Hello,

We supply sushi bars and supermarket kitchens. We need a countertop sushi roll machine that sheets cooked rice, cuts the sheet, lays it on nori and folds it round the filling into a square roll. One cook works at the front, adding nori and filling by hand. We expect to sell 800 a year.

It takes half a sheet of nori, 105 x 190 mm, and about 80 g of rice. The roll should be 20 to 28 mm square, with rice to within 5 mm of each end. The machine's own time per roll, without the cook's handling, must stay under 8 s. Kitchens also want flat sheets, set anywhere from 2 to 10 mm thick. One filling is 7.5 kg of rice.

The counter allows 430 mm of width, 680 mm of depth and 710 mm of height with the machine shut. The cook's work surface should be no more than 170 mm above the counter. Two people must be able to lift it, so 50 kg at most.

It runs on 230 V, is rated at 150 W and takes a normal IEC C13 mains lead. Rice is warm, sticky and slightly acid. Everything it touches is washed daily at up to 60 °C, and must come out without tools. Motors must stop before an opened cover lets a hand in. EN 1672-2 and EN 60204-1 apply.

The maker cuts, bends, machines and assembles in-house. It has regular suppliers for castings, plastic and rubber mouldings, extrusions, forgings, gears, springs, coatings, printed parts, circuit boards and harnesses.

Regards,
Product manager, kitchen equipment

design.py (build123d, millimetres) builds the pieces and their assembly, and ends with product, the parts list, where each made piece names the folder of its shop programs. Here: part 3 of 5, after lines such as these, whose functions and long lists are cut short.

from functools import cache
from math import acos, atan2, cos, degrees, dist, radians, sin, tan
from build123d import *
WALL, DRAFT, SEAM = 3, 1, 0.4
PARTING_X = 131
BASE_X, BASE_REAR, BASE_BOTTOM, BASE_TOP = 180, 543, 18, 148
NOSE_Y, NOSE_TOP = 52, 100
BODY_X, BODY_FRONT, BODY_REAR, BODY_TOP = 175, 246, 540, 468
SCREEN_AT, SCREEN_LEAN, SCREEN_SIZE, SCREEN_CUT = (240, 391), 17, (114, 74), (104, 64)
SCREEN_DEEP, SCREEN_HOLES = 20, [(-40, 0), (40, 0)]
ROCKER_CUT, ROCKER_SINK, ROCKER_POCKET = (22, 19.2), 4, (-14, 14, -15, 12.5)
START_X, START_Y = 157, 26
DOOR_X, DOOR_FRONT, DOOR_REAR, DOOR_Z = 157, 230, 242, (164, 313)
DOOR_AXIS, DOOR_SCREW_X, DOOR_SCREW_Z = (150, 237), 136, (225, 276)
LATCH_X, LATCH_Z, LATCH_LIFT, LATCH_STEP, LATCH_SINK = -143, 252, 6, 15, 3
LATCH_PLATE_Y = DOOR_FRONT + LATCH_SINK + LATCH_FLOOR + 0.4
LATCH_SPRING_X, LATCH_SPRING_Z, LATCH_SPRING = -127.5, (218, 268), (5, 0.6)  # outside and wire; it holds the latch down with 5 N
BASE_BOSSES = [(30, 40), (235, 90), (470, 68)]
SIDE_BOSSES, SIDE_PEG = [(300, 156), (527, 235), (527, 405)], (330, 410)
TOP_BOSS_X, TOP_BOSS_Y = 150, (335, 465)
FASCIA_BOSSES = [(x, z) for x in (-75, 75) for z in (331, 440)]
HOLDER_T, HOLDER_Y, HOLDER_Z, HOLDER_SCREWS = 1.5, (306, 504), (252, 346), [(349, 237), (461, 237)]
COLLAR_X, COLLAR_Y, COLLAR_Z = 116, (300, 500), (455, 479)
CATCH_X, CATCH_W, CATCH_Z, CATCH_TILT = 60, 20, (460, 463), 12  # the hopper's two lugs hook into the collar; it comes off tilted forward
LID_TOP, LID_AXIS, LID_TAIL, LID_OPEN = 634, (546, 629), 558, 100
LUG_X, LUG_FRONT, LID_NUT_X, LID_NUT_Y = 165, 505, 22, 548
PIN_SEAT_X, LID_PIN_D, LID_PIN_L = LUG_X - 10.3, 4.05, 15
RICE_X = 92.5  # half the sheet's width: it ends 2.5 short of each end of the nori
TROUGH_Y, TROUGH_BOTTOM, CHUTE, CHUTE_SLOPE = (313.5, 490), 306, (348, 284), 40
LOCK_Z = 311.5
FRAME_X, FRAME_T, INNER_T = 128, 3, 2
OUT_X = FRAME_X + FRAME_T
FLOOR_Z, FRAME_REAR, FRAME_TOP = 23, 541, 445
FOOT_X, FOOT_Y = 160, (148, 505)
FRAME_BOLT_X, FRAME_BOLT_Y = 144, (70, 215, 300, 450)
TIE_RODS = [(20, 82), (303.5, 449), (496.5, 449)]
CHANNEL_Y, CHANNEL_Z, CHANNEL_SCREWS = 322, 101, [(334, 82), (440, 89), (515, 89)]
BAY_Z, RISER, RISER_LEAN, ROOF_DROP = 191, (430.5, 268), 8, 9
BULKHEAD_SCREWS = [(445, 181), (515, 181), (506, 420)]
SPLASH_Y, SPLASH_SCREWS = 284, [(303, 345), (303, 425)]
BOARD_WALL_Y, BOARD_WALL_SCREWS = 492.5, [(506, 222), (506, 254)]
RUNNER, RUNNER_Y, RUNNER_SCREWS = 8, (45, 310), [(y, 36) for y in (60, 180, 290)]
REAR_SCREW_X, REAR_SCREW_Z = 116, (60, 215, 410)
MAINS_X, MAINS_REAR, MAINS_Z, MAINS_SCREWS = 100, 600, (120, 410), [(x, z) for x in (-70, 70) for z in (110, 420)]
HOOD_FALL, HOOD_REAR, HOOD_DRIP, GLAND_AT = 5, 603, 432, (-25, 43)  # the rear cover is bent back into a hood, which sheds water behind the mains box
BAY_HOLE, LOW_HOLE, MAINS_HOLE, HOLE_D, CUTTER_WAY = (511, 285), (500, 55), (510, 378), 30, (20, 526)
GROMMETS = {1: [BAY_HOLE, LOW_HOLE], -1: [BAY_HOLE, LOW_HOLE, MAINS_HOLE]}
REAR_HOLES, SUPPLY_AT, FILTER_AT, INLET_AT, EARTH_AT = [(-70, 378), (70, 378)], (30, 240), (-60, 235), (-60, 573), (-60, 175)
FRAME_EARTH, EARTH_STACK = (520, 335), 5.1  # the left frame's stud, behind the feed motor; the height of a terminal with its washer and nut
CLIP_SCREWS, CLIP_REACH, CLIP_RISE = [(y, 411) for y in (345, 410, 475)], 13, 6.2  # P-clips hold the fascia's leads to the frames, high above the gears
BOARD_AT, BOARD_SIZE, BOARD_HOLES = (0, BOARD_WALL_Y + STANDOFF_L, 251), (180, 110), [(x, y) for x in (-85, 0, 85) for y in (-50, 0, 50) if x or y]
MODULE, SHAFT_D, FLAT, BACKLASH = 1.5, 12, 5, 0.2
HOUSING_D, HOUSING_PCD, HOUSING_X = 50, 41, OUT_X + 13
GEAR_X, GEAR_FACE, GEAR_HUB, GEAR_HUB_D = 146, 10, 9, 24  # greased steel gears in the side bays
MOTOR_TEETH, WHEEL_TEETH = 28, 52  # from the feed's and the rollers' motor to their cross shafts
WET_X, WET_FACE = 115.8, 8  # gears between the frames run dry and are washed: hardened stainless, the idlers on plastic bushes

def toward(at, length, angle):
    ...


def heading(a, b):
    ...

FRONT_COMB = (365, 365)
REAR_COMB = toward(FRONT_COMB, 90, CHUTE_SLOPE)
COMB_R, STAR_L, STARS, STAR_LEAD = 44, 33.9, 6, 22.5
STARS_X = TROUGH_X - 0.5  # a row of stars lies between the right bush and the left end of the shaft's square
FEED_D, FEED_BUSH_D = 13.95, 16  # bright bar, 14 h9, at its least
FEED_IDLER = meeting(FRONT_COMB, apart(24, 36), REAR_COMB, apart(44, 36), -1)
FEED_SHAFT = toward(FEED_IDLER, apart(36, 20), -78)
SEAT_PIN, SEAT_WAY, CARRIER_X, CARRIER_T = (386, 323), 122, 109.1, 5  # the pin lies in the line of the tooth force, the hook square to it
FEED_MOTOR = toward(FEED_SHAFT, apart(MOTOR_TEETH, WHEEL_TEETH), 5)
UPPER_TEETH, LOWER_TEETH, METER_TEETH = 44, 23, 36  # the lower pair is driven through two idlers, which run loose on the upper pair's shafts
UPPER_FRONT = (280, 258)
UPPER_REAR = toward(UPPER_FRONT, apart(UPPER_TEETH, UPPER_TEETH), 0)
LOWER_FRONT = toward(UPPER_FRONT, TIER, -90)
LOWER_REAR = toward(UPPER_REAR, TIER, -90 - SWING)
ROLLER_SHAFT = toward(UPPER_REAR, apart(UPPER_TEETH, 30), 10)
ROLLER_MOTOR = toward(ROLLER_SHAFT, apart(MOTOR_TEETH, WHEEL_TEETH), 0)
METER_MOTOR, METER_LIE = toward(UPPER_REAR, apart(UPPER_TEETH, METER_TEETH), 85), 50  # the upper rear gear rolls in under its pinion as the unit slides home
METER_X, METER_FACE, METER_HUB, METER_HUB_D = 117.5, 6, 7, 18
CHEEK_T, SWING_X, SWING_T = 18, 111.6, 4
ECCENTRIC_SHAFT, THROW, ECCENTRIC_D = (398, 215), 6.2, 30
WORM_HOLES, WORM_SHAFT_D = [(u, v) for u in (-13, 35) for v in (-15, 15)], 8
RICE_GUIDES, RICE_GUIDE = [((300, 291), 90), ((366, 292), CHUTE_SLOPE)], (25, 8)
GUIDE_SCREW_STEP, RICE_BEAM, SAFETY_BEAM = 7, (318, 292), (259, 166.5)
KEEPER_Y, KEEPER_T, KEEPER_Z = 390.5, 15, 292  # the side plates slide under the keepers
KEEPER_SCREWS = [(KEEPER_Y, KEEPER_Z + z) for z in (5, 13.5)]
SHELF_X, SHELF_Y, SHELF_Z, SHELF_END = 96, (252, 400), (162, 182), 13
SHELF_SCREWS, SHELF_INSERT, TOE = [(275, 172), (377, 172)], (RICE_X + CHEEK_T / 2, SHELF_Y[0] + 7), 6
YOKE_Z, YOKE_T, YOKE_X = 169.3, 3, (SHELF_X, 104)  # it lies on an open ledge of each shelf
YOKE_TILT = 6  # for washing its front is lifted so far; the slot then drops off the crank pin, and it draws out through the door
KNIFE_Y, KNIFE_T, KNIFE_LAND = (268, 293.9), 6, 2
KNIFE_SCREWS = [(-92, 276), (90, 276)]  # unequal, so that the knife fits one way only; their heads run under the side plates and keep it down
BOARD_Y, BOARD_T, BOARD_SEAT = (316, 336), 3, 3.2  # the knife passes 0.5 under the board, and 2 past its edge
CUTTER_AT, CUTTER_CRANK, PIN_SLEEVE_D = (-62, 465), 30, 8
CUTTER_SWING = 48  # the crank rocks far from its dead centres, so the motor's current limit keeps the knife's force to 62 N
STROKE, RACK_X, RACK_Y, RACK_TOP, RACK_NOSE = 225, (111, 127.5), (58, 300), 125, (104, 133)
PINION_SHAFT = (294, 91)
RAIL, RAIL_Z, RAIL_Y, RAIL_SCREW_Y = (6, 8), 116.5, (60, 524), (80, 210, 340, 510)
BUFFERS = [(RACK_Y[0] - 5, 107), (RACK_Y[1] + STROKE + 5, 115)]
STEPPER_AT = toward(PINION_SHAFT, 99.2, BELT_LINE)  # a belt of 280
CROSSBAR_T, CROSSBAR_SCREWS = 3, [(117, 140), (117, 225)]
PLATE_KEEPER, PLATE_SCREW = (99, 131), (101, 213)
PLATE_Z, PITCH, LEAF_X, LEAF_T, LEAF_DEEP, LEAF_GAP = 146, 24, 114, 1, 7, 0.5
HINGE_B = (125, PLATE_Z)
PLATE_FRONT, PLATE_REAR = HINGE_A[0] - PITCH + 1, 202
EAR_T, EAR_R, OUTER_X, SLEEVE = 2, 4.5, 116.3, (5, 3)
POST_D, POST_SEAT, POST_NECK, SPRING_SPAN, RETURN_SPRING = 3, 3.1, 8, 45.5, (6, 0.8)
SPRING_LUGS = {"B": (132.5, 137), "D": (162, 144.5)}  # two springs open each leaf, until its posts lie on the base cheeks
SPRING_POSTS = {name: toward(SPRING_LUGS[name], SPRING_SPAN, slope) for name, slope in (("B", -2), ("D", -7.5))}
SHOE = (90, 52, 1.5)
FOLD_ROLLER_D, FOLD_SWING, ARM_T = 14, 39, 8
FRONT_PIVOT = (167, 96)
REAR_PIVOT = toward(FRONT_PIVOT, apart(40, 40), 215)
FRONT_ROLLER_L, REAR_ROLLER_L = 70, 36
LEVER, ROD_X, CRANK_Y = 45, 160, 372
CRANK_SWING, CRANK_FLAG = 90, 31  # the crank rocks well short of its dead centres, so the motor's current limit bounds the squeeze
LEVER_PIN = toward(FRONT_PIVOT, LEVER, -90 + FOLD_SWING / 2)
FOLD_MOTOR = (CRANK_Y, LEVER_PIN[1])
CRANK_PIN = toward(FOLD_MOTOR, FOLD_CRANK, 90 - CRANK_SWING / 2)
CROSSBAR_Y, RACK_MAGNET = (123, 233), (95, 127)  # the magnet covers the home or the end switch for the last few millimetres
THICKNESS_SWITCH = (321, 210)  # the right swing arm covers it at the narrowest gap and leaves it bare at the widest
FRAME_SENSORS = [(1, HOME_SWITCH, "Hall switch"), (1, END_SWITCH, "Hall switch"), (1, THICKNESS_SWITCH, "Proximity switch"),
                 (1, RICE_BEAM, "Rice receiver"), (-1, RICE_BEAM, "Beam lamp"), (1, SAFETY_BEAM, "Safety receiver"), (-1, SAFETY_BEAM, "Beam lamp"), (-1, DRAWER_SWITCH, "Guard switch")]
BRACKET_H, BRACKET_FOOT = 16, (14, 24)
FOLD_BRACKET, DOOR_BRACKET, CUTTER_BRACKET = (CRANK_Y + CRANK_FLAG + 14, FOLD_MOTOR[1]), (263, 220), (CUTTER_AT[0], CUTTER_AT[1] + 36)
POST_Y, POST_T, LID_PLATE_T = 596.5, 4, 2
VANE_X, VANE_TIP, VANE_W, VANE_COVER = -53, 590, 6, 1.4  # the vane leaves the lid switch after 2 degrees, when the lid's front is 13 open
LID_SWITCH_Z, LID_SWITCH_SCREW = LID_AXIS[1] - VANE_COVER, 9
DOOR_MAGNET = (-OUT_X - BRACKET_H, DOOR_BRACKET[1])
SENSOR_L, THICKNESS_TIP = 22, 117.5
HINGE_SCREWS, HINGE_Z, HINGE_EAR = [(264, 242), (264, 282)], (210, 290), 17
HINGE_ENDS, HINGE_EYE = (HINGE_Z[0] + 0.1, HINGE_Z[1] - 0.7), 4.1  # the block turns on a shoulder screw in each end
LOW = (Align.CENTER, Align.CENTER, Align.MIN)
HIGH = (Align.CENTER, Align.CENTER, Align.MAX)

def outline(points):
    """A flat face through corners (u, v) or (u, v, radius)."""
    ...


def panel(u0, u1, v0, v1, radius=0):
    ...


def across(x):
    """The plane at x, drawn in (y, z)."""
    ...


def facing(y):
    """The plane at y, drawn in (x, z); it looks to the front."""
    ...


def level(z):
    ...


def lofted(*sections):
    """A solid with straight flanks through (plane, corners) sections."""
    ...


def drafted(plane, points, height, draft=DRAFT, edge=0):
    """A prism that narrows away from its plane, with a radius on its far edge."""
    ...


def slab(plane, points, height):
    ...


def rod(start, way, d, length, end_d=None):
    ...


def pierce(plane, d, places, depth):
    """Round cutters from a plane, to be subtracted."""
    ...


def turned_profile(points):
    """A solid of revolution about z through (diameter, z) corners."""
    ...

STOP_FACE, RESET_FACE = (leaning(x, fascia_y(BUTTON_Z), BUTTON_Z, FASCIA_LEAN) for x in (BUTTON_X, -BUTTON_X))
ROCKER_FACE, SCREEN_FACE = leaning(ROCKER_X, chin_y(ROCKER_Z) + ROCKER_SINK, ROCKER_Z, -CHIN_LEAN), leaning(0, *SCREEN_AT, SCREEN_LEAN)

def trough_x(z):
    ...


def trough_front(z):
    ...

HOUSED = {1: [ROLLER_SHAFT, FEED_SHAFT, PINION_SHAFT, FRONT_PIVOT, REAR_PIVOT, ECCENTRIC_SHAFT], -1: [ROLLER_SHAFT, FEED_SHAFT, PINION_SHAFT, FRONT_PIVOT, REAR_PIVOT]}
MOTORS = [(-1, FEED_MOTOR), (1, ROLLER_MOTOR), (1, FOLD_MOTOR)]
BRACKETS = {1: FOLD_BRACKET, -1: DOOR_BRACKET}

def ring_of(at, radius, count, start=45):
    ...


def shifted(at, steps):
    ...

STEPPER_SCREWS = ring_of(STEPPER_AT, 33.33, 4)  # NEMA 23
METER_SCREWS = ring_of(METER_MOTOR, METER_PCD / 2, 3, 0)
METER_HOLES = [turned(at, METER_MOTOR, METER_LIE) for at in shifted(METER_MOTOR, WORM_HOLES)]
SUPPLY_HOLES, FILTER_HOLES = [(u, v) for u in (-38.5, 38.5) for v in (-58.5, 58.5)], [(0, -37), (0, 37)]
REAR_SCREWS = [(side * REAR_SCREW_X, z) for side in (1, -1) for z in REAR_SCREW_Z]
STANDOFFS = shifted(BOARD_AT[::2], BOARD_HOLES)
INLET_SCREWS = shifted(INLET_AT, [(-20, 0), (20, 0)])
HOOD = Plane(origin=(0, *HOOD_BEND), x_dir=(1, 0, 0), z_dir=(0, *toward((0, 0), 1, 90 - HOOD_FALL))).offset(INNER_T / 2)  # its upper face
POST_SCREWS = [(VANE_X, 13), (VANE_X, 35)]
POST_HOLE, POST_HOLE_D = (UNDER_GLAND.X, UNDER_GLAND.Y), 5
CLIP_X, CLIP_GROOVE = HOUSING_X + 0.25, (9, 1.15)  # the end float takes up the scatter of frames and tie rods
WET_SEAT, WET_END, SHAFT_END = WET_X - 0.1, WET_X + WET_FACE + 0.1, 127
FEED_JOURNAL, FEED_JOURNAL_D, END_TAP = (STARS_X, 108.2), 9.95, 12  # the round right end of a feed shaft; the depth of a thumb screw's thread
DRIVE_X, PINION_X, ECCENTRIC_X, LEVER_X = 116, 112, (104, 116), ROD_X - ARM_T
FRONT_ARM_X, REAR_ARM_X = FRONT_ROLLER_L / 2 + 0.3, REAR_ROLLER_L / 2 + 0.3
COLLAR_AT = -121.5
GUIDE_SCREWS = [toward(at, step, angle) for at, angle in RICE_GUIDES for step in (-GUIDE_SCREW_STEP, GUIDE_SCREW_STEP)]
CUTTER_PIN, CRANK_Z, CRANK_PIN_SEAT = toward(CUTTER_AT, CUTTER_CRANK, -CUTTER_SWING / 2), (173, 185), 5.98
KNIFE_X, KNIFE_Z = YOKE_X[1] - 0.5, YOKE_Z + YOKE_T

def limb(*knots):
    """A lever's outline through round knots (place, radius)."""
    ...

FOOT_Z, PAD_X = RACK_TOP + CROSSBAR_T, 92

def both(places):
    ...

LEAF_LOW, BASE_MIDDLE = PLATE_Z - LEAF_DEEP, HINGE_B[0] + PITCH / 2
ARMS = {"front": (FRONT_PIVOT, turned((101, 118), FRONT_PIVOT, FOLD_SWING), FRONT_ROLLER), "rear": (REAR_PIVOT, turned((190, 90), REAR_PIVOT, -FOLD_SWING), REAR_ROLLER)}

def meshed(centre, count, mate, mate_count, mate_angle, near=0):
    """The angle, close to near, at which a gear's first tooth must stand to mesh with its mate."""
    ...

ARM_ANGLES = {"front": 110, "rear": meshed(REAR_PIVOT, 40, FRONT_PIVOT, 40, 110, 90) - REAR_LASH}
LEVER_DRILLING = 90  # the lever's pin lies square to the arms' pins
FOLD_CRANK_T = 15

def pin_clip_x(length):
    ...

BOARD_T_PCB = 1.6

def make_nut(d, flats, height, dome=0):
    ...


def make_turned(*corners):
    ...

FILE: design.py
def make_clip_bush():
    """Slit, so that its small flange springs through the wall."""
    d, wall = FEED_BUSH_D, WALL + 0.3
    with BuildPart() as bush:
        add(turned_profile([(14, 1), (22, 1), (22, 0), (d, 0), (d, -wall), (d + 1.4, -wall), (d - 0.4, -wall - 1), (14, -wall - 1)]))
        add(slab(level(1), panel(0, 12, -0.5, 0.5), -wall - 2), mode=Mode.SUBTRACT)
    return bush.part


def make_cable_clip():
    """A P-clip, drawn shut. Its screw stands on the z axis, and the leads run along y."""
    with BuildPart() as clip:
        with BuildSketch(facing(5)):
            add(outline(panel(-5, CLIP_REACH, 0, 2.6)))
            with Locations((CLIP_REACH, CLIP_RISE)):
                Circle(CLIP_RISE)
                Circle(5, mode=Mode.SUBTRACT)
        extrude(amount=10)
        add(pierce(level(0), 4.4, [(0, 0)], 2.6), mode=Mode.SUBTRACT)
    return clip.part


def make_gland():
    """Body, sealing ring and dome nut, tightened on the lid switch's lead."""
    with BuildPart() as gland:
        add([make_nut(THIN, 15, 5), make_turned((THIN, -7), (12.5, -7), (12.5, 6), (14.4, 6), (14.4, 21, 4), (THIN, 21))])
        with Locations((0, 0, 6)):
            add(make_nut(THIN, 15, 7.5))
    return gland.part


def make_grommet(hole, bore, sheet):
    lip, rim = (2, hole + 4) if hole > 16 else (1.5, hole + 3)
    return make_turned((bore, lip), (rim, lip), (rim, 0), (hole, 0), (hole, -sheet), (rim, -sheet), (rim, -sheet - lip), (bore, -sheet - lip))


def make_thumb_screw(length, head=12, height=3.5):
    with BuildPart() as screw:
        Cylinder(head / 2, height, align=LOW)
        with PolarLocations(head / 2 + 0.2, 12):
            Cylinder(0.6, height, align=LOW, mode=Mode.SUBTRACT)
        Cylinder(2, length, align=HIGH)
    return screw.part


def make_gear_motor(d, gearbox, can_d, can, pilot, pilot_h, circle, thread, deep, shaft_d):
    """Planetary gearbox, brushed motor and encoder cap; the face that bolts on is z = 0."""
    end = -gearbox - can
    with BuildPart() as motor:
        add(turned_profile([(0, end - 8), (can_d - 8, end - 8), (can_d - 8, end), (can_d, end, 1.5), (can_d, -gearbox), (d, -gearbox), (d, 0), (pilot, 0), (pilot, pilot_h), (shaft_d + 0.1, pilot_h), (shaft_d + 0.1, -10), (0, -10)]))
        add(pierce(level(0), thread, ring_of((0, 0), circle / 2, 4), -deep), mode=Mode.SUBTRACT)
    return motor.part


def make_motor_shaft(d, length, flat, flat_l, inside=10):
    with BuildPart() as bar:
        add(rod((0, 0, -inside), (0, 0, 1), d, length + inside))
        add(slab(level(length), panel(flat - d / 2, d, -d, d), -flat_l), mode=Mode.SUBTRACT)
    return bar.part


def make_worm_motor():
    with BuildPart() as motor:
        add(slab(level(0), panel(-18, 40, -20, 20, 3), -33))
        add([rod((40, 0, -16.5), (1, 0, 0), 31.5, 52), rod((92, 0, -16.5), (1, 0, 0), 26, 8), rod((0, 0, 0), (0, 0, 1), 13, 1)])
        add(pierce(level(0), 4, WORM_HOLES, -6) + [rod((0, 0, 1), (0, 0, -1), 8.1, 11)], mode=Mode.SUBTRACT)
    return motor.part


def make_stepper():
    with BuildPart() as motor:  # NEMA 23
        add(slab(level(0), panel(-28.2, 28.2, -28.2, 28.2, 4), -56))
        for u, v in ring_of((0, 0), 37, 4):
            add(slab(level(-5), panel(u - 7.5, u + 7.5, v - 7.5, v + 7.5, 4.8), -52), mode=Mode.SUBTRACT)
        Cylinder(38.1 / 2, 1.6, align=LOW)
        add(pierce(level(0), 5.1, ring_of((0, 0), 33.33, 4), -5) + [rod((0, 0, 2), (0, 0, -1), 8.1, 12)], mode=Mode.SUBTRACT)
    return motor.part


PULLEYS = {20: (12.22, 16, 16, 3), 60: (37.69, 42, 20, 4)}  # over the teeth, flange, hub, set screw
BELT_X = -151.5


def make_pulley(count):
    teeth, rim, hub, screw = PULLEYS[count]
    with BuildPart() as pulley:
        add(turned_profile([(8, 0), (hub, 0), (hub, 7), *([(rim, 7)] if rim > hub else []), (rim, 8), (teeth, 8), (teeth, 15), (rim, 15), (rim, 16), (8, 16)]))
        add(rod((0, 0, 3.5), (1, 0, 0), screw, hub / 2 + 1), mode=Mode.SUBTRACT)
    return pulley.part


def make_belt():
    with BuildPart() as belt:
        with BuildSketch(level(-3)):
            for grow, mode in ((1.1, Mode.ADD), (0.01, Mode.SUBTRACT)):
                add(limb((PINION_SHAFT, PULLEYS[60][0] / 2 + grow), (STEPPER_AT, PULLEYS[20][0] / 2 + grow)), mode=mode)
        extrude(amount=6)
    return belt.part


def make_block(w, h, low, high, radius=1):
    with BuildPart() as block:
        add(slab(level(low), panel(-w / 2, w / 2, -h / 2, h / 2, radius), high - low))
    return block.part


SCREEN_GLASS = (90, 41)


def make_screen():
    with BuildPart() as screen:
        add(drafted(level(0), panel(-SCREEN_SIZE[0] / 2, SCREEN_SIZE[0] / 2, -SCREEN_SIZE[1] / 2, SCREEN_SIZE[1] / 2, 3), 5, 10))
        add(make_block(SCREEN_CUT[0] - 0.6, SCREEN_CUT[1] - 0.6, -SCREEN_DEEP, 0, 2))
        add(pierce(level(-SCREEN_DEEP), 3, SCREEN_HOLES, 6), mode=Mode.SUBTRACT)
        add(make_block(*SCREEN_GLASS, 3.5, 6), mode=Mode.SUBTRACT)
    return screen.part


def make_rocker_case():
    w, h = ROCKER_CUT[0] - 0.1, ROCKER_CUT[1] - 0.1
    with BuildPart() as case:
        add([make_block(26, 23, 0, 2), make_block(w, h, -15, 0)])
        add(lofted((level(-WALL), panel(-w / 2 - 0.6, w / 2 + 0.6, -4, 4)), (level(-WALL - 5), panel(-w / 2 + 0.1, w / 2 - 0.1, -4, 4))))
        add(make_block(18, 16, -1, 3), mode=Mode.SUBTRACT)
    return case.part


def make_rocker():
    with BuildPart() as rocker:
        add(slab(across(-8.8), [(-7.8, -1), (7.8, -1), (7.8, 5.5), (0, 3), (-7.8, 2.6)], 17.6))
    return rocker.part


def make_lid_switch():
    """The face that bolts on is z = 0."""
    with BuildPart() as switch:
        add(make_block(26, 10, 0, 18))
        add(slab(level(4.5), panel(-5, 5, -6, 6), 14), mode=Mode.SUBTRACT)
        add(pierce(level(0), 4, [(-LID_SWITCH_SCREW, 0), (LID_SWITCH_SCREW, 0)], 6), mode=Mode.SUBTRACT)
    return switch.part


def make_supply():
    with BuildPart() as supply:
        add(make_block(97, 159, 0, 30))
        add(slab(level(16), panel(-50, 50, 62.5, 81), 15), mode=Mode.SUBTRACT)
        add(pierce(level(16), 6, [(9.5 * k, 71) for k in range(-3, 4)], 3))  # screw terminals
        add(pierce(level(0), 3, SUPPLY_HOLES, 3.6), mode=Mode.SUBTRACT)
    return supply.part


def make_filter():
    with BuildPart() as unit:
        add([make_block(44, 60, 0, 28, 3), make_block(16, 86, 0, 2, 4)])
        add(pierce(level(0), 4.5, FILTER_HOLES, 2), mode=Mode.SUBTRACT)
    return unit.part


def make_inlet():
    with BuildPart() as inlet:
        add([make_block(50, 35, 0, 3, 6), make_block(27, 31, -25, 0, 2)])
        add(slab(level(3), [(-12, -4), (12, -4), (12, 8), (8, 12), (-8, 12), (-12, 8)], -17), mode=Mode.SUBTRACT)
        add(pierce(level(0), 3.4, [(-20, 0), (20, 0)], 3), mode=Mode.SUBTRACT)
    return inlet.part


# ======== Where each copy stands, and what it moves with
# Set screws, shoulder screws and the screws of motors, housings and studs go in with thread locker.
# Bushes, seals and spring pins are sold oversize for their holes, and drawn as fitted
PLACES, BODIES, JOINS = {}, {"frame": []}, []
X, Y, Z = Vector(1, 0, 0), Vector(0, 1, 0), Vector(0, 0, 1)
SIDES = (-1, 1)


def put(name, *places, body="frame"):
    """Lists copies of a piece and gives their names."""
    row = PLACES.setdefault(name, [])
    names = [f"{name}-{len(row) + k + 1}" for k in range(len(places))]
    row += places
    BODIES.setdefault(body, []).extend(names)
    return names


def place_of(copy):
    name, number = copy.rsplit("-", 1)
    return PLACES[name][int(number) - 1]


def join(these, those, how):
    JOINS.extend([a, b, how] for a, b in zip(these, those * len(these) if len(those) == 1 else those))


def on_x(x, at, side=1, angle=0):
    """At x and (y, z), its axis along side, its own x at angle."""
    return Plane(origin=(x, *at), x_dir=(0, *toward((0, 0), 1, angle)), z_dir=(side, 0, 0)).location


def on_y(y, at, side=-1):
    return Plane(origin=(at[0], y, at[1]), x_dir=(1, 0, 0), z_dir=(0, side, 0)).location


def on_z(z, at, side=1):
    return Plane(origin=(*at, z), x_dir=(1, 0, 0), z_dir=(0, 0, side)).location


def sideways(side, inner, thick):
    return Pos(inner if side > 0 else -inner - thick, 0, 0)


def radial(hub, z, top):
    """On a hub's own x, top from its axis."""
    return hub * Plane(origin=(top, 0, z), z_dir=(1, 0, 0)).location


def step(copies, way=None, travel=40, **more):
    return [{"put": copies, **({"from": list(way), "travel": travel} if way else {}), **more}]


def along_axis(copies, travel=20, sense=1):
    """Steps that bring each copy in along its own axis."""
    ways = {}
    for copy in copies:
        ways.setdefault(tuple(round(sense * v, 4) for v in Plane(place_of(copy)).z_dir), []).append(copy)
    return [s for way, names in ways.items() for s in step(names, way, travel)]


def singly(copies, travel):
    return [s for copy in copies for s in along_axis([copy], travel)]


def clipped(copies):
    """E-clips are pushed on from the side, their mouth first."""
    return [s for copy in copies for s in step([copy], -Plane(place_of(copy)).x_dir, 12)]


def group(name, steps, way=None, travel=100, **more):
    return [{"group": name, "steps": steps}] + step(["@" + name], way, travel, **more)


HERE = Location()
HAND = {-1: "left", 1: "right"}


def one(name, body="frame"):
    return put(name, HERE, body=body)


def outer_screws(side, places):
    return put("Button screw M4x8", *[on_x(side * OUT_X, at, side) for at in places])


def clinch_nuts(sheet, size, places, body="frame"):
    nuts = put(f"Clinch nut {size}", *places, body=body)
    join(nuts, sheet, "press")
    return along_axis(nuts, 8)


def clinched(sheet, size, places):
    """A sheet, and the nuts that are pressed into it."""
    return step(sheet) + clinch_nuts(sheet, size, places)


def inner_wall(sheet, screws):
    return clinched(sheet, "M4", [on_x(side * (FRAME_X - INNER_T), at, -side) for side in SIDES for at in screws])


# ---- Gear trains: the angle of each shaft's square, flat or pin, so that all teeth mesh
TURN = {"upper rear": 0, "lower front": 0, "front feed": 90, "pinion": 90, "front arm": ARM_ANGLES["front"], "rear arm": ARM_ANGLES["rear"], "eccentric": 180}
CENTRE = {"upper rear": UPPER_REAR, "upper front": UPPER_FRONT, "lower rear": LOWER_REAR, "lower front": LOWER_FRONT, "front idler": UPPER_FRONT, "rear idler": UPPER_REAR, "meter motor": METER_MOTOR,
          "roller drive": ROLLER_SHAFT, "roller motor": ROLLER_MOTOR, "front feed": FRONT_COMB, "rear feed": REAR_COMB, "feed idler": FEED_IDLER, "feed drive": FEED_SHAFT,
          "feed motor": FEED_MOTOR, "pinion": PINION_SHAFT, "front arm": FRONT_PIVOT, "rear arm": REAR_PIVOT, "eccentric": ECCENTRIC_SHAFT}

MESHES = [("upper front", UPPER_TEETH, "upper rear", UPPER_TEETH), ("meter motor", METER_TEETH, "upper rear", UPPER_TEETH), ("front idler", UPPER_TEETH, "lower front", LOWER_TEETH),
          ("rear idler", UPPER_TEETH, "front idler", UPPER_TEETH), ("lower rear", LOWER_TEETH, "rear idler", UPPER_TEETH), ("roller drive", 30, "rear idler", UPPER_TEETH),
          ("roller motor", MOTOR_TEETH, "roller drive", WHEEL_TEETH), ("feed idler", 36, "front feed", 24), ("rear feed", 44, "feed idler", 36), ("feed drive", 20, "feed idler", 36),
          ("feed motor", MOTOR_TEETH, "feed drive", WHEEL_TEETH), ("rear arm", 40, "front arm", 40)]
for follower, count, driver, driver_count in MESHES[:-1]:
    TURN[follower] = meshed(CENTRE[follower], count, CENTRE[driver], driver_count, TURN[driver], -90 if follower.startswith("roller") else 90)
GEARS = {}  # the copy of each body's gear, by its teeth


def seat(body, x, side=1):
    return on_x(x, CENTRE[body], side, TURN[body])


def pinned(part, hub, z, body, middle=0):
    pin = put("Spring pin 3x20", radial(hub, z, middle), body=body)
    join(pin, part, "press")
    join(pin, BUILT[body][:1], "press")
    return along_axis(pin, 30)


def fitted(part, screw, way, travel=40):
    return step(part, way, travel) + along_axis(screw, 8)


def steel_gear(body, count, x, side, way, travel=40):
    """Fits a gear whose plain face lies at x and whose hub points along side."""
    hub, middle = seat(body, x, side), GEAR_FACE + GEAR_HUB / 2
    gear = put(f"Steel gear {count}", hub, body=body)
    GEARS[body, count] = gear[0]
    if count == MOTOR_TEETH:
        return fitted(gear, put("Set screw M5", radial(hub, middle, FLAT + 6), body=body), way)
    return step(gear, way, travel) + pinned(gear, hub, middle, body)


def bracket_unit(name, at, kind="Proximity switch", screw="Screw M3x5"):
    """A switch between two nuts on its bracket."""
    nose = at * Plane(origin=(-12.5, 0, BRACKET_H), x_dir=(0, 1, 0), z_dir=(1, 0, 0)).location
    bracket, nuts = put("Sensor bracket", at), put("Sensor nut", nose * Pos(0, 0, 8.5), nose * Pos(0, 0, 14.5))
    screws, switch = put(screw, *[at * Pos(u, 0, INNER_T) for u in BRACKET_FOOT]), put(kind, nose)
    steps = step(bracket) + along_axis(switch, 25) + along_axis(nuts[:1], 15, -1) + along_axis(nuts[1:], 15)
    return group(name, steps, Plane(at).z_dir, 30) + along_axis(screws, 6)


def body_at(at):
    return next(name for name, centre in CENTRE.items() if centre == at)


def bearing_unit(side, at):
    """A housing with its seal and bearing, screwed to a side frame."""
    body, way = body_at(at), X * side
    housing, seal = put("Housing", on_x(side * OUT_X, at, side)), put("Shaft seal", on_x(side * FRAME_X, at, side))
    bearing = put("Bearing outer", on_x(side * (HOUSING_X - 8), at, side)) + put("Bearing inner", on_x(side * (HOUSING_X - 8), at, side), body=body)
    join(seal + bearing[:1], housing, "press")
    join(bearing[1:], [f"{body.capitalize()} shaft-1"], "press")  # a transition fit on h6 bar, kept by the clip
    screws = put("Housing screw", *[on_x(side * (OUT_X + 5), p, side) for p in ring_of(at, HOUSING_PCD / 2, 2, 0)])
    return group(f"{body} bearing {HAND[side]}", step(housing) + step(seal, way, 20) + step(bearing, way, 20), way, 50) + along_axis(screws)


def shaft_clip(body, side):
    return clipped(put("Clip 9", on_x(side * (CLIP_X + 0.02), CENTRE[body], side, 180), body=body))


def earthed(at, height=0):
    """A ring terminal on an earth stud, under a spring washer and a nut of its own."""
    return [s for name, z in (("Earth terminal", 0), ("Spring washer", 1), ("Earth nut", 1.9)) for s in along_axis(put(name, at * Pos(0, 0, height + z)))]


# ---- Side frames with all that is bolted to them
MOTOR_BODIES = {FEED_MOTOR: "feed motor", ROLLER_MOTOR: "roller motor", FOLD_MOTOR: "fold crank"}
CENTRE["fold crank"], TURN["fold crank"] = FOLD_MOTOR, 180 - CRANK_SWING / 2
BUILT, WALLS = {}, {}
for side in SIDES:
    way, frame = X * side, one(f"Side frame {HAND[side]}")
    steps = clinched(frame, "M4", [on_y(FRAME_REAR - FRAME_T, (side * REAR_SCREW_X, z)) for z in REAR_SCREW_Z] + [on_x(FRAME_X, at, -1) for at in HINGE_SCREWS * (side > 0)])
    for at in [at for hand, at in MOTORS if hand == side]:
        body = MOTOR_BODIES[at]
        BUILT[body] = put("Gear motor", on_x(side * FRAME_X, at, side)) + put("Gear motor shaft", seat(body, side * FRAME_X, side), body=body)
        steps += step(BUILT[body], -way, 40) + along_axis(put("Screw M5x10", *[on_x(side * OUT_X, p, side) for p in ring_of(at, 22, 4)]))
    if side < 0:
        BUILT["stepper"] = put("Stepper", on_x(-FRAME_X, STEPPER_AT, -1)) + put("Stepper shaft", on_x(-FRAME_X, STEPPER_AT, -1, 90), body="stepper")
        steps += step(BUILT["stepper"], X, 30) + along_axis(put("Washer M5", *[on_x(-OUT_X, at, -1) for at in STEPPER_SCREWS]))
        steps += along_axis(put("Screw M5x16", *[on_x(5 - FRAME_X, at) for at in STEPPER_SCREWS]), 70) + along_axis(put("Lock nut M5", *[on_x(-OUT_X - 1, at, -1) for at in STEPPER_SCREWS]))
        steps += along_axis(put("Seat pin", on_x(-FRAME_X, SEAT_PIN))) + along_axis(put("Screw M5x10", on_x(-OUT_X, SEAT_PIN, -1)))
        BUILT["worm"] = put("Worm motor", on_x(-OUT_X, ECCENTRIC_SHAFT)) + put("Worm motor shaft", seat("eccentric", -OUT_X), body="eccentric")
        steps += step(BUILT["worm"], -X, 30) + along_axis(put("Button screw M4x8", *[on_x(-FRAME_X, p) for p in shifted(ECCENTRIC_SHAFT, WORM_HOLES)]))
        steps += along_axis(put("Earth stud", on_x(-OUT_X, FRAME_EARTH, -1))) + earthed(on_x(-FRAME_X, FRAME_EARTH))
        steps += [s for at in HOUSED[side] for s in bearing_unit(side, at)]  # they hold the cross shafts while the right wall is off
    steps += along_axis(put("Buffer", *[on_x(side * FRAME_X, at, side) for at in BUFFERS]), 20, -1) + along_axis(put("Countersunk screw M4x8", *[on_x(side * OUT_X, at, side) for at in BUFFERS]))
    shelf, insert = one(f"Shelf {HAND[side]}"), put("Shelf insert", on_z(SHELF_Z[1], (side * SHELF_INSERT[0], SHELF_INSERT[1])))
    join(insert, shelf, "press")  # knurled and set hot
    steps += step(shelf, -way) + along_axis(insert) + along_axis(put("Shelf screw", *[on_x(side * OUT_X, at, side) for at in SHELF_SCREWS]))
    steps += step(put("Tray runner", sideways(side, FRAME_X - RUNNER, RUNNER)), -way) + along_axis(put("Tapping screw 2.9", *[on_x(side * OUT_X, at, side) for at in RUNNER_SCREWS]))
    grommets = put("Frame grommet", *[on_x(side * OUT_X, at, side) for at in GROMMETS[side]])
    join(grommets, frame, "snap")
    steps += along_axis(grommets)
    for at, kind in [(at, kind) for hand, at, kind in FRAME_SENSORS if hand == side]:
        tip = THICKNESS_TIP if at == THICKNESS_SWITCH else FRAME_X
        steps += along_axis(put(kind, on_x(side * tip, at, side)), 25) + along_axis(put("Sensor nut", on_x(side * OUT_X, at, side)), 25)
    WALLS[side] = steps

ORDER = clinched(one("Base plate"), "M5", [on_z(FLOOR_Z - FRAME_T, (side * FRAME_BOLT_X, y), -1) for side in SIDES for y in FRAME_BOLT_Y])


def floor_bolts(side):
    return along_axis(put("Screw M5x8", *[on_z(FLOOR_Z + FRAME_T, (side * FRAME_BOLT_X, y)) for y in FRAME_BOLT_Y]), 10)


def tie_screws(side, places):
    return along_axis(put("Screw M5x10", *[on_x(side * OUT_X, at, side) for at in places]))


ORDER += group("left wall", WALLS[-1], Z, 60) + floor_bolts(-1)

# ---- Inner walls, cutter drive and cross shafts: each is made fast to the left wall before the next goes in
ORDER += group("channel floor", inner_wall(one("Channel floor"), CHANNEL_SCREWS), X, 300) + along_axis(outer_screws(-1, CHANNEL_SCREWS))
for at in TIE_RODS:
    ORDER += step(put("Tie rod", on_x(0, at)), X, 100) + tie_screws(-1, [at])
cutter_seat = Pos(*CUTTER_AT, CRANK_Z[0]) * Rot(0, 0, -90 - CUTTER_SWING / 2)
BUILT["cutter"] = put("Cutter motor", on_z(BAY_Z + INNER_T, CUTTER_AT, -1)) + put("Cutter motor shaft", on_z(BAY_Z + INNER_T, CUTTER_AT, -1) * Rot(0, 0, 90 + CUTTER_SWING / 2), body="cutter crank")
cutter_crank, crank_pin = put("Cutter crank", cutter_seat, body="cutter crank"), put("Crank pin", cutter_seat * Pos(0, CUTTER_CRANK, -4.5), body="cutter crank")
pin_sleeve = put("Pin sleeve", place_of(crank_pin[0]), body="cutter crank")
join(cutter_crank + pin_sleeve, crank_pin, "press")
bulkhead, lead_grommet = one("Bulkhead"), put("Lead grommet", on_z(BAY_Z + INNER_T, CUTTER_WAY))
join(lead_grommet, bulkhead, "snap")
steps = inner_wall(bulkhead, BULKHEAD_SCREWS) + step(BUILT["cutter"], path=[[0, 0, 22], [0, 120, 0]]) + along_axis(put("Screw M3x8", *[on_z(BAY_Z, p, -1) for p in ring_of(CUTTER_AT, 14, 4)]))
steps += step(cutter_crank, -Z) + step(crank_pin, -Z) + step(pin_sleeve, -Z) + along_axis(put("Set screw M4", radial(cutter_seat, 6, 9), body="cutter crank"), 8) + step(lead_grommet, Z, 10)
steps += clinch_nuts(bulkhead, "M3", [on_z(BAY_Z + INNER_T, at) for at in shifted(CUTTER_BRACKET, [(0, v) for v in BRACKET_FOOT])])
steps += bracket_unit("cutter switch", Plane(origin=(*CUTTER_BRACKET, BAY_Z), x_dir=(0, 1, 0), z_dir=(0, 0, -1)).location, screw="Screw M3x6")
ORDER += group("bulkhead", steps, path=[[3, 0, 0], [0, 0, 4], [300, 0, 0]]) + along_axis(outer_screws(-1, BULKHEAD_SCREWS))
board_wall, standoffs = one("Board wall"), put("Standoff", *[on_y(BOARD_WALL_Y, at, 1) for at in STANDOFFS])
join(standoffs, board_wall, "press")
ORDER += group("board wall", inner_wall(board_wall, BOARD_WALL_SCREWS) + along_axis(standoffs, 15, -1), X, 300) + along_axis(outer_screws(-1, BOARD_WALL_SCREWS))

for body, count in (("roller drive", 30), ("feed drive", 20)):
    bar = put(f"{body.capitalize()} shaft", seat(body, 0), body=body)
    BUILT[body] = bar
    ORDER += group(body, step(bar) + steel_gear(body, count, -DRIVE_X - GEAR_FACE, 1, -X, 70), X, 100) + shaft_clip(body, -1)
BUILT["pinion"] = put("Pinion shaft", seat("pinion", 0), body="pinion")
steps = step(BUILT["pinion"])
for side in SIDES:
    steps += steel_gear("pinion", 20, side * (PINION_X + GEAR_FACE), -side, X * side, 70)
ORDER += group("pinion", steps, X, 100) + shaft_clip("pinion", -1)
BUILT["eccentric"] = put("Eccentric shaft", seat("eccentric", 0), body="eccentric")
steps = step(BUILT["eccentric"])
for side in SIDES:
    hub = seat("eccentric", side * ECCENTRIC_X[0], side)
    cam = put("Eccentric", hub, body="eccentric")
    steps += step(cam, X * side, 60) + pinned(cam, hub, 4, "eccentric", middle=1.5)
collar_seat = seat("eccentric", COLLAR_AT)
ORDER += group("eccentric", steps + step(put("Collar", collar_seat, body="eccentric"), -X, 20), X, 100) + along_axis(put("Set screw M4x8", radial(collar_seat, 0, 11), body="eccentric"), 10)

for which, inner, length in (("rear", REAR_ARM_X, REAR_ROLLER_L), ("front", FRONT_ARM_X, FRONT_ROLLER_L)):
    body, tip, title = f"{which} arm", ARMS[which][2], which.capitalize()
    BUILT[body] = put(f"{title} arm shaft", seat(body, 0), body=body)
    steps = step(BUILT[body])
    for side in SIDES:
        hub = seat(body, inner if side > 0 else -inner - ARM_T)
        arm = put(f"{title} fold arm", hub, body=body)
        steps += step(arm, X * side, 160) + pinned(arm, hub, ARM_T / 2, body)
    steps += step(put(f"{title} fold roller", on_x(0, tip), body=f"{which} roller"), Z, 40) + step(put(f"{title} roller pin", on_x(0, tip), body=body), X, 110)
    steps += clipped(put("Clip 5", *[on_x(side * (pin_clip_x(length) + 0.05), tip, side, -90) for side in SIDES], body=body))
    ORDER += group(body, steps, X, 200, **({"turn": {"at": [0, *FRONT_PIVOT], "axis": [1, 0, 0], "angle": -FOLD_SWING}} if which == "front" else {})) + shaft_clip(body, -1)

# ---- Right wall: its bare holes pass the shafts' ends with 7 to spare, and nothing else has to be threaded
ORDER += group("right wall", WALLS[1], X, 200) + floor_bolts(1) + along_axis(outer_screws(1, CHANNEL_SCREWS + BULKHEAD_SCREWS + BOARD_WALL_SCREWS)) + tie_screws(1, TIE_RODS)
for at in HOUSED[1]:
    ORDER += bearing_unit(1, at) + shaft_clip(body_at(at), 1)

# ---- Carriage: it goes in from the front with the rails in its grooves, and they are then screwed to the walls
racks = one("Rack left", "carriage") + one("Rack right", "carriage")
steps = step(one("Crossbar", "carriage")) + clinch_nuts(["Crossbar-1"], "M4", [on_z(RACK_TOP, at, -1) for at in both([PLATE_KEEPER, PLATE_SCREW])], "carriage")
steps += step(racks, -Z) + along_axis(put("Countersunk screw M4x12", *[on_z(FOOT_Z, at) for at in both(CROSSBAR_SCREWS)], body="carriage"))
magnet = put("Magnet", on_x(RACK_X[1] - 3, RACK_MAGNET), body="carriage")
join(magnet, racks[1:], "press")
steps += along_axis(magnet) + along_axis(put("Plate keeper", *[on_z(FOOT_Z, at) for at in both([PLATE_KEEPER])], body="carriage"))
steps += along_axis(put("Button screw M4x10", *[on_z(FOOT_Z + EAR_T + 2.5, at) for at in both([PLATE_KEEPER])], body="carriage"))
for side in SIDES:
    steps += step(put("Rail", Pos(0, 0, RAIL_Z) * sideways(side, FRAME_X - RAIL[0], RAIL[0])), X * side, 20)
ORDER += group("carriage", steps, path=[[0, 0, 20], [0, -540, 0]])
for side in SIDES:
    ORDER += along_axis(put("Screw M4x8", *[on_x(side * OUT_X, (y, RAIL_Z), side) for y in RAIL_SCREW_Y]))
    ORDER += step(put("Unit keeper", Pos(0, KEEPER_Y, 0) * Rot(0, 0, 90 - 90 * side)), -Y, 60) + along_axis(put("Screw M4x8", *[on_x(side * OUT_X, at, side) for at in KEEPER_SCREWS]))
feet = [(side * FOOT_X, y) for side in SIDES for y in FOOT_Y]
ORDER += along_axis(put("Foot", *[on_z(FLOOR_Z - FRAME_T, at) for at in feet]), 30, -1) + along_axis(put("Foot nut", *[on_z(FLOOR_Z, at) for at in feet]), 25)


# ---- Control unit and top cover
def panel_button(name, face, front, back, nut, clear=50):
    """A button through a panel, and its nut behind."""
    unit = put(name, face.offset(front).location) + put(name + " cap", face.offset(front).location)
    return step(unit, face.z_dir, 60) + step(put(nut, face.offset(-back).location * Rot(180, 0, 0)), -face.z_dir, clear)


fascia = one("Fascia")
screen, rocker = put("Screen", SCREEN_FACE.location) + put("Screen glass", SCREEN_FACE.location), put("Power switch", ROCKER_FACE.location) + put("Power switch rocker", ROCKER_FACE.location)
join(rocker[:1], fascia, "snap")
steps = step(fascia) + step(screen, SCREEN_FACE.z_dir, 60) + along_axis(put("Screen strap", SCREEN_FACE.location), 30, -1)
steps += along_axis(put("Screw M3x5", *[SCREEN_FACE.location * on_z(-SCREEN_DEEP - 1.5, at, -1) for at in SCREEN_HOLES]))
steps += step(rocker, ROCKER_FACE.z_dir) + along_axis(put("Stop legend", STOP_FACE.location))
steps += panel_button("Stop button", STOP_FACE, 1, WALL, "Button nut 22") + panel_button("Reset button", RESET_FACE, 0, WALL, "Button nut 16")
steps += group("splash wall", inner_wall(one("Splash wall"), SPLASH_SCREWS) + clinch_nuts(["Splash wall-1"], "M4", [on_y(SPLASH_Y + INNER_T, (0, LOCK_Z), 1)]), Y, 40) + along_axis(put("Cover screw", *[on_y(SPLASH_Y + INNER_T, at, 1) for at in FASCIA_BOSSES]), 25)
ORDER += group("control unit", steps, -Y, 150) + along_axis(outer_screws(-1, SPLASH_SCREWS) + outer_screws(1, SPLASH_SCREWS))
ORDER += step(one("Top cover"), Z) + along_axis(put("Cover screw", *[on_z(FRAME_TOP - FRAME_T, (side * TOP_BOSS_X, y), -1) for side in SIDES for y in TOP_BOSS_Y]), 25)

# ---- Drives, switches and cable clips in the side bays
for body, count in (("feed drive", WHEEL_TEETH), ("front arm", 40), ("rear arm", 40)):
    ORDER += steel_gear(body, count, -GEAR_X, -1, -X)
ORDER += steel_gear("feed motor", MOTOR_TEETH, -GEAR_X - GEAR_FACE, 1, -X)
large, small = seat("pinion", BELT_X - 11.5), on_x(BELT_X + 11.5, STEPPER_AT, -1, 90)
ORDER += fitted(put("Pulley 60", large, body="pinion"), put("Set screw M4", radial(large, 3.5, 10), body="pinion"), -X)
ORDER += fitted(put("Pulley 20", small, body="stepper"), put("Set screw M3", radial(small, 3.5, 7.5), body="stepper"), -X) + step(put("Belt", on_x(BELT_X, (0, 0))), in_place="wound")  # laid over both pulleys with the stepper slid forward
hub = on_x(LEVER_X, FRONT_PIVOT, 1, TURN["front arm"] + LEVER_DRILLING)
fold_lever = put("Fold lever", hub, body="front arm")
ORDER += step(fold_lever, X) + pinned(fold_lever, hub, ARM_T / 2, "front arm")
hub = seat("fold crank", ROD_X - FOLD_CRANK_T)
ORDER += fitted(put("Fold crank", hub, body="fold crank"), put("Set screw M5", radial(hub, FOLD_CRANK_T / 2, FLAT + 6), body="fold crank"), X)
fold_rod = put("Fold rod", on_x(ROD_X + 1, [(a + b) / 2 for a, b in zip(LEVER_PIN, CRANK_PIN)], 1, heading(LEVER_PIN, CRANK_PIN)), body="fold rod")
rod_bushes = put("Rod bush", *[on_x(ROD_X + 1.05, at, -1) for at in (LEVER_PIN, CRANK_PIN)], body="fold rod")
join(rod_bushes, fold_rod, "press")
ORDER += group("fold rod", step(fold_rod) + along_axis(rod_bushes), X, 30)
ORDER += along_axis(put("Shoulder screw", on_x(ROD_X, LEVER_PIN), body="front arm") + put("Shoulder screw", on_x(ROD_X, CRANK_PIN), body="fold crank"), 30)
for side, at in BRACKETS.items():
    ORDER += bracket_unit(f"{HAND[side]} switch", on_x(side * OUT_X, at, side), "Proximity switch" if side > 0 else "Guard switch")
    ORDER += along_axis(put("Cable clip", *[on_x(side * OUT_X, at, side, 90) for at in CLIP_SCREWS])) + along_axis(put("Button screw M4x6", *[on_x(side * (OUT_X + 2.6), at, side) for at in CLIP_SCREWS]))
pivots = put("Hinge screw", *[on_z(z, DOOR_AXIS, way) for z, way in zip(HINGE_ENDS, SIDES)], body="door")
ORDER += group("hinge", step(one("Hinge bracket")) + step(one("Hinge block", "door"), -Y) + along_axis(pivots), X, 60) + along_axis(put("Button screw M4x8", *[on_x(OUT_X + FRAME_T, at) for at in HINGE_SCREWS]))


def with_inserts(name, side, bosses):
    cover, inserts = one(f"{name} {HAND[side]}"), put("Insert", *[on_x(side * PARTING_X, at, -side) for at in bosses])
    join(inserts, cover, "press")  # knurled and set hot
    return step(cover) + along_axis(inserts)


# ---- Base covers with the start buttons
for side in SIDES:
    lean = radians(DRAFT)
    face = Plane(origin=(side * START_X, START_Y, NOSE_TOP - (START_X - PARTING_X) * tan(lean)), x_dir=(0, 1, 0), z_dir=(side * sin(lean), 0, cos(lean)))
    ORDER += group(f"{HAND[side]} arm", with_inserts("Base cover", side, BASE_BOSSES) + panel_button("Start button", face, 0, WALL + 0.03, "Button nut 22", 39), X * side, 80)
    screws = put("Screw M5x10", *[on_x(side * FRAME_X, at, -side) for at in BASE_BOSSES])
    ORDER += singly(screws[::2], 45) + step(screws[1:2], path=[[-60 * side, 0, 0], [0, 0, 55], [0, -250, 0]])

# ---- Cutter. With the roller unit out, board, yoke and shield lift out by hand, and two thumb screws free the knife.
ORDER += step(one("Knife shield"), path=[[0, 0, 22], [0, -150, 0]])
steps = step(one("Yoke", "knife")) + step(one("Knife", "knife"), Z) + along_axis(put("Knife screw", *[on_z(KNIFE_Z + KNIFE_T, at) for at in KNIFE_SCREWS], body="knife"))
ORDER += group("knife", steps, (0, *toward((0, 0), 1, 180 - YOKE_TILT)), 240, turn={"at": [0, SHELF_Y[1], YOKE_Z], "axis": [1, 0, 0], "angle": -YOKE_TILT})
ORDER += step(put("Cutting board", Pos(0, sum(BOARD_Y) / 2, SHELF_Z[1] - BOARD_SEAT)), path=[[0, 0, 9], [0, -150, 0]])


# ---- Roller unit. For washing, its thumb screws free the gears; the swing arms and the left plate then pull off the rollers.
def end_screw(body, x, side):
    return along_axis(put("End screw", seat(body, side * x, side), body=body))


def wet_gear(body, count, side):
    gear = put(f"Keyed gear {count}", seat(body, side * WET_X, side), body=body)
    GEARS[body, count] = gear[0]
    keep = clipped(put("Clip 9", seat(body, side * (WET_END + 0.02), side), body=body)) if "feed" in body else end_screw(body, WET_END, side)
    return step(gear, X * side, 20) + keep


def idler(body, count):
    """A bushed gear at the left."""
    gear, bush = (put(name, seat(body, -WET_X, -1), body=body) for name in (f"Idler gear {count}", "Idler bush"))
    GEARS[body, count] = gear[0]
    join(bush, gear, "press")
    return group(body, step(gear) + along_axis(bush), -X, 20)


plates, windows = put("Roller plate", *[sideways(side, RICE_X, CHEEK_T) for side in SIDES]), put("Beam window", *[on_x(side * RICE_X, RICE_BEAM, side) for side in SIDES])
join(windows, plates, "press")
steps = step(plates[1:]) + along_axis(windows[1:], 25, -1)
for body in ("upper front", "upper rear", "lower front", "lower rear"):
    tier = body.split()[0].capitalize()
    bar, roller = put("Roller shaft" if tier == "Upper" else "Lower roller shaft", seat(body, 0), body=body), put(f"{tier} roller", seat(body, 0), body=body)
    join(roller, bar, "press")
    steps += group(body, step(bar) + step(roller, X, 240), -X, 40)
guides, guide_pins = put("Rice guide", *[on_x(0, at, 1, angle) for at, angle in RICE_GUIDES]), put("Guide pin", *[on_x(9 - RICE_X, at, -1) for at in GUIDE_SCREWS])
join(guide_pins, [guide for guide in guides for _ in range(2)], "press")
steps += step(guides, -X) + along_axis(put("Guide screw", *[on_x(RICE_X + CHEEK_T, at) for at in GUIDE_SCREWS]), 30) + along_axis(guide_pins)
steps += group("left plate", step(plates[:1]) + along_axis(windows[:1], 25, -1), -X, 40)
for side in SIDES:
    body = f"{HAND[side]} swing"
    arm = put("Swing arm", sideways(side, SWING_X, SWING_T), body=body)
    bushes = put("Shaft bush", *[on_x(side * SWING_X, at, -side) for at in (UPPER_REAR, LOWER_REAR)], body=body)
    join(bushes, arm, "press")
    steps += group(body, step(arm) + along_axis(bushes), X * side, 30)
for end in ("front", "rear"):
    steps += wet_gear(f"upper {end}", UPPER_TEETH, 1) + wet_gear(f"lower {end}", LOWER_TEETH, -1) + idler(f"{end} idler", UPPER_TEETH) + end_screw(f"upper {end}", WET_END, -1)
ORDER += group("roller unit", steps, -Y, 250) + along_axis(put("Thumb screw M4x14", *[on_z(SHELF_Z[1] + TOE, at) for at in both([SHELF_INSERT])]), 15)

# ---- Metering drive, and the rollers' gears beside it
motor_x, hub = OUT_X + FRAME_T, seat("meter motor", METER_X)
BUILT["meter"] = put("Meter motor", on_x(motor_x, METER_MOTOR, -1, METER_LIE)) + put("Meter motor shaft", seat("meter motor", motor_x, -1), body="meter motor")
pinion = put("Meter pinion", hub, body="meter motor")
GEARS["meter motor", METER_TEETH] = pinion[0]
steps = step(one("Motor plate")) + step(BUILT["meter"], X, 30) + along_axis(put("Countersunk screw M4x8", *[on_x(OUT_X, at, -1) for at in METER_HOLES]))
steps += fitted(pinion, put("Set screw M4", radial(hub, METER_FACE + METER_HUB / 2, METER_HUB_D / 2), body="meter motor"), -X)
ORDER += group("metering drive", steps, X, 60) + along_axis(put("Button screw M4x6", *[on_x(motor_x, at) for at in METER_SCREWS]))
ORDER += steel_gear("roller drive", WHEEL_TEETH, GEAR_X, 1, X) + steel_gear("roller motor", MOTOR_TEETH, GEAR_X + GEAR_FACE, -1, X)

# ---- Lower hopper. For washing, two thumb screws free the feed shafts; they draw out to the left with their gears, and the stars drop off.
trough = one("Lower hopper")
steps = step(trough)
for body, left, how in (("front feed", "Feed bush", "press"), ("rear feed", "Clip bush", "snap")):
    for side, name, held in ((-1, left, how), (1, "End bush", "press")):
        bush = put(name, on_x(side * trough_x(CENTRE[body][1] + 11), CENTRE[body], side, CHUTE_SLOPE))
        join(bush, trough, held)
        steps += along_axis(bush)
    for k in range(STARS):
        steps += step(put("Feed star", seat(body, STARS_X - STAR_L * (STARS - k - 0.5), 1 if k % 2 else -1), body=body), Z, 160)
    steps += step(put("Feed shaft", seat(body, 0), body=body), -X, 250) + end_screw(body, FEED_JOURNAL[1], 1)
carrier, bushes = put("Gear carrier", Pos(-CARRIER_X, 0, 0)), put("Feed bush", *[on_x(-CARRIER_X, at) for at in (FRONT_COMB, REAR_COMB)])
join(bushes, carrier, "press")
stud = along_axis(put("Idler stud hopper", on_x(-CARRIER_X - CARRIER_T, FEED_IDLER, -1))) + along_axis(put("Countersunk screw M4x12", on_x(-CARRIER_X, FEED_IDLER)))
steps += group("gear carrier", step(carrier) + along_axis(bushes) + stud, -X, 30) + wet_gear("front feed", 24, -1) + wet_gear("rear feed", 44, -1)
steps += idler("feed idler", 36) + clipped(put("Clip 6", on_x(-WET_END - 0.05, FEED_IDLER, -1)))
ORDER += group("lower hopper", steps, path=[[0, *toward((0, 0), 5.5, SEAT_WAY)], [0, 0, 200]])
ORDER += along_axis(put("Thumb screw M4x35", on_y(trough_front(LOCK_Z + 2) - 35, (0, LOCK_Z))), 120)  # its tip bears on the hopper's wall, and keeps it from unhooking
join(trough * 2, ["Tie rod-2", "Tie rod-3"], "rests")

# ---- Door, side covers and holder
latch_places = [(LATCH_X, LATCH_Z + z) for z in (-LATCH_STEP, LATCH_STEP)]
steps = step(one("Door", "door"))
magnet = put("Magnet", on_y(DOOR_REAR - 3, DOOR_MAGNET, 1), body="door")
join(magnet, ["Door-1"], "glue")
steps += along_axis(magnet) + step(one("Latch handle", "latch"), -Y) + along_axis(put("Latch sleeve", *[on_y(DOOR_FRONT + LATCH_SINK, at, 1) for at in latch_places], body="latch"))
hook, post = one("Latch hook", "latch"), put("Latch post", on_y(LATCH_PLATE_Y, (LATCH_SPRING_X, LATCH_SPRING_Z[1]), 1), body="latch")
join(post, hook, "weld")
steps += group("latch hook", step(hook) + along_axis(post), Y, 40) + along_axis(put("Tapping screw 2.9", *[on_y(LATCH_PLATE_Y + 1.5, at, 1) for at in latch_places], body="latch"))
anchor, eye = ((LATCH_SPRING_X, LATCH_PLATE_Y + POST_NECK, z) for z in LATCH_SPRING_Z)
post = put("Latch post", on_y(LATCH_PLATE_Y, anchor[::2], 1), body="door")
join(post, ["Door-1"], "glue")
steps += along_axis(post)
latch_spring = put("Latch spring", on_z(anchor[2] + POST_D / 2, anchor[:2]), body="door")
SPRINGS = [{"copy": latch_spring[0], "from": ["door", anchor], "to": ["latch", eye]}]
steps += step(latch_spring, X, 20)  # hooked over both posts
ORDER += group("door", steps, -Y, 80) + along_axis(put("Door screw", *[on_y(DOOR_FRONT, (DOOR_SCREW_X, z)) for z in DOOR_SCREW_Z], body="door"))
for side in SIDES:
    ORDER += group(f"{HAND[side]} cover", with_inserts("Side cover", side, SIDE_BOSSES), X * side, 80) + singly(put("Screw M5x10", *[on_x(side * FRAME_X, at, -side) for at in SIDE_BOSSES]), 45)
ORDER += step(one("Holder"), X) + along_axis(put("Holder screw", *[on_x(BODY_X + HOLDER_T, at) for at in HOLDER_SCREWS]))

# ---- Controller, and the rear cover with supply and mains box
ORDER += step(put("Controller board", on_y(BOARD_AT[1], BOARD_AT[::2], 1) * Rot(0, 0, 180)), Y, 60) + along_axis(put("Screw M3x5", *[on_y(BOARD_AT[1] + BOARD_T_PCB, at, 1) for at in STANDOFFS]))
rear_cover, mains_box = one("Rear cover"), one("Mains box")
grommets = put("Rear grommet", *[on_y(BASE_REAR, at, 1) for at in REAR_HOLES])
join(grommets, rear_cover, "snap")
steps = clinched(rear_cover, "M4", [on_y(FRAME_REAR, at) for at in MAINS_SCREWS + shifted(FILTER_AT, FILTER_HOLES)])
steps += along_axis(grommets) + step(put("Power supply", on_y(BASE_REAR, SUPPLY_AT, 1) * Rot(0, 0, 180)), Y)
steps += along_axis(put("Screw M3x5", *[on_y(FRAME_REAR, at) for at in shifted(SUPPLY_AT, SUPPLY_HOLES)])) + step(put("Mains filter", on_y(BASE_REAR, FILTER_AT, 1)), Y)
steps += along_axis(put("Button screw M4x6", *[on_y(BASE_REAR + 2, at, 1) for at in shifted(FILTER_AT, FILTER_HOLES)]))
steps += along_axis(put("Earth stud", on_y(FRAME_REAR, EARTH_AT))) + earthed(on_y(BASE_REAR, EARTH_AT, 1)) + earthed(on_y(BASE_REAR, EARTH_AT, 1), EARTH_STACK)
under_hood = Pos(0, 0, -INNER_T) * Rot(180, 0, 0)
steps += clinch_nuts(rear_cover, "M4", [HOOD.location * Pos(*at) * under_hood for at in POST_SCREWS])
steps += along_axis(put("Gland", HOOD.location * Pos(*GLAND_AT))) + along_axis(put("Gland nut", HOOD.location * Pos(*GLAND_AT) * under_hood))

steps += step(one("Lid post"), HOOD.z_dir) + along_axis(put("Button screw M4x10", *[HOOD.location * Pos(*at, POST_T) for at in POST_SCREWS]))
steps += along_axis(put("Lid switch", on_y(POST_Y, (VANE_X, LID_SWITCH_Z))))
steps += along_axis(put("Button screw M4x8", *[on_y(POST_Y + POST_T, (VANE_X + side * LID_SWITCH_SCREW, LID_SWITCH_Z), 1) for side in SIDES]))
post_grommet = put("Post grommet", on_z(MAINS_Z[1], POST_HOLE))
join(post_grommet, mains_box, "snap")
box_steps = clinched(mains_box, "M3", [on_z(MAINS_Z[0] + 1.5, at) for at in INLET_SCREWS]) + step(put("Mains inlet", on_z(MAINS_Z[0], INLET_AT, -1)), -Z) + along_axis(put("Screw M3x6", *[on_z(MAINS_Z[0] - 3, at, -1) for at in INLET_SCREWS]))
box_steps += step(post_grommet, Z, 10)
steps += group("mains box", box_steps, Y) + along_axis(put("Button screw M4x6", *[on_y(BASE_REAR + 1.5, at, 1) for at in MAINS_SCREWS]))
ORDER += group("rear cover", steps, Y) + along_axis(put("Button screw M4x8", *[on_y(BASE_REAR, at, 1) for at in REAR_SCREWS]))

# ---- Hopper and lid
lid, hopper, nut_places = one("Lid", "lid"), one("Hopper"), [(x, LID_NUT_Y) for x in (-LID_NUT_X, LID_NUT_X)]
steps = step(lid) + step(one("Lid plate", "lid"), Z) + along_axis(put("Washer M3", *[on_z(LID_TOP - WALL, at, -1) for at in nut_places], body="lid"))
steps += along_axis(put("Screw M3x8", *[on_z(LID_TOP - WALL - 0.5, at, -1) for at in nut_places], body="lid"))
steps += along_axis(put("Dome nut", *[on_z(LID_TOP + LID_PLATE_T, at) for at in nut_places], body="lid"))
pins = put("Lid pin", *[on_x(side * PIN_SEAT_X, LID_AXIS, side) for side in SIDES], body="lid")
join(pins, lid, "press")
join(hopper, trough, "rests")
ORDER += group("hopper", step(hopper) + group("lid", steps, Z, 40) + along_axis(pins), Z, 200, turn={"at": [0, COLLAR_Y[0] + WALL + 0.6, COLLAR_Z[1] - 2], "axis": [1, 0, 0], "angle": CATCH_TILT})

# ---- Forming plate, crumb tray and guard
leaves, cheeks, LEAF_STEPS = {}, {}, {}
for name in "ABCD":
    body = "carriage" if name == "C" else f"leaf {name}"
    leaves[name] = one(f"Leaf {name}", body)
    if name == "C":
        cheeks[name] = one("Base cheek left", body) + one("Base cheek right", body)
    elif name == "A":
        cheeks[name] = put("Sector cheek", sideways(-1, OUTER_X, EAR_T), body=body) + put("Cheek A", sideways(1, OUTER_X, EAR_T), body=body)
    else:
        cheeks[name] = put(f"Cheek {name}", *[sideways(side, LEAF_X, EAR_T) for side in SIDES], body=body)
    join(cheeks[name], leaves[name], "weld")
    LEAF_STEPS[name] = step(leaves[name]) + step(cheeks[name][:1], -X) + step(cheeks[name][1:], X)
for name, middle in (("B", HINGE_B[0] - 0.5 - SHOE[1] / 2), ("D", PLATE_REAR - 0.5 - SHOE[1] / 2)):
    shoe = put("Shoe", Pos(0, middle, LEAF_LOW), body=f"leaf {name}")
    join(shoe, leaves[name], "weld")
    LEAF_STEPS[name] += step(shoe, -Z)
for name in "BD":
    for leaf, at, body in ((name, SPRING_LUGS[name], f"leaf {name}"), ("C", SPRING_POSTS[name], "carriage")):
        posts = put("Spring post", *[on_x(side * LEAF_X, at, side) for side in SIDES], body=body)
        join(posts, cheeks[leaf], "weld")
        LEAF_STEPS[leaf] += along_axis(posts)
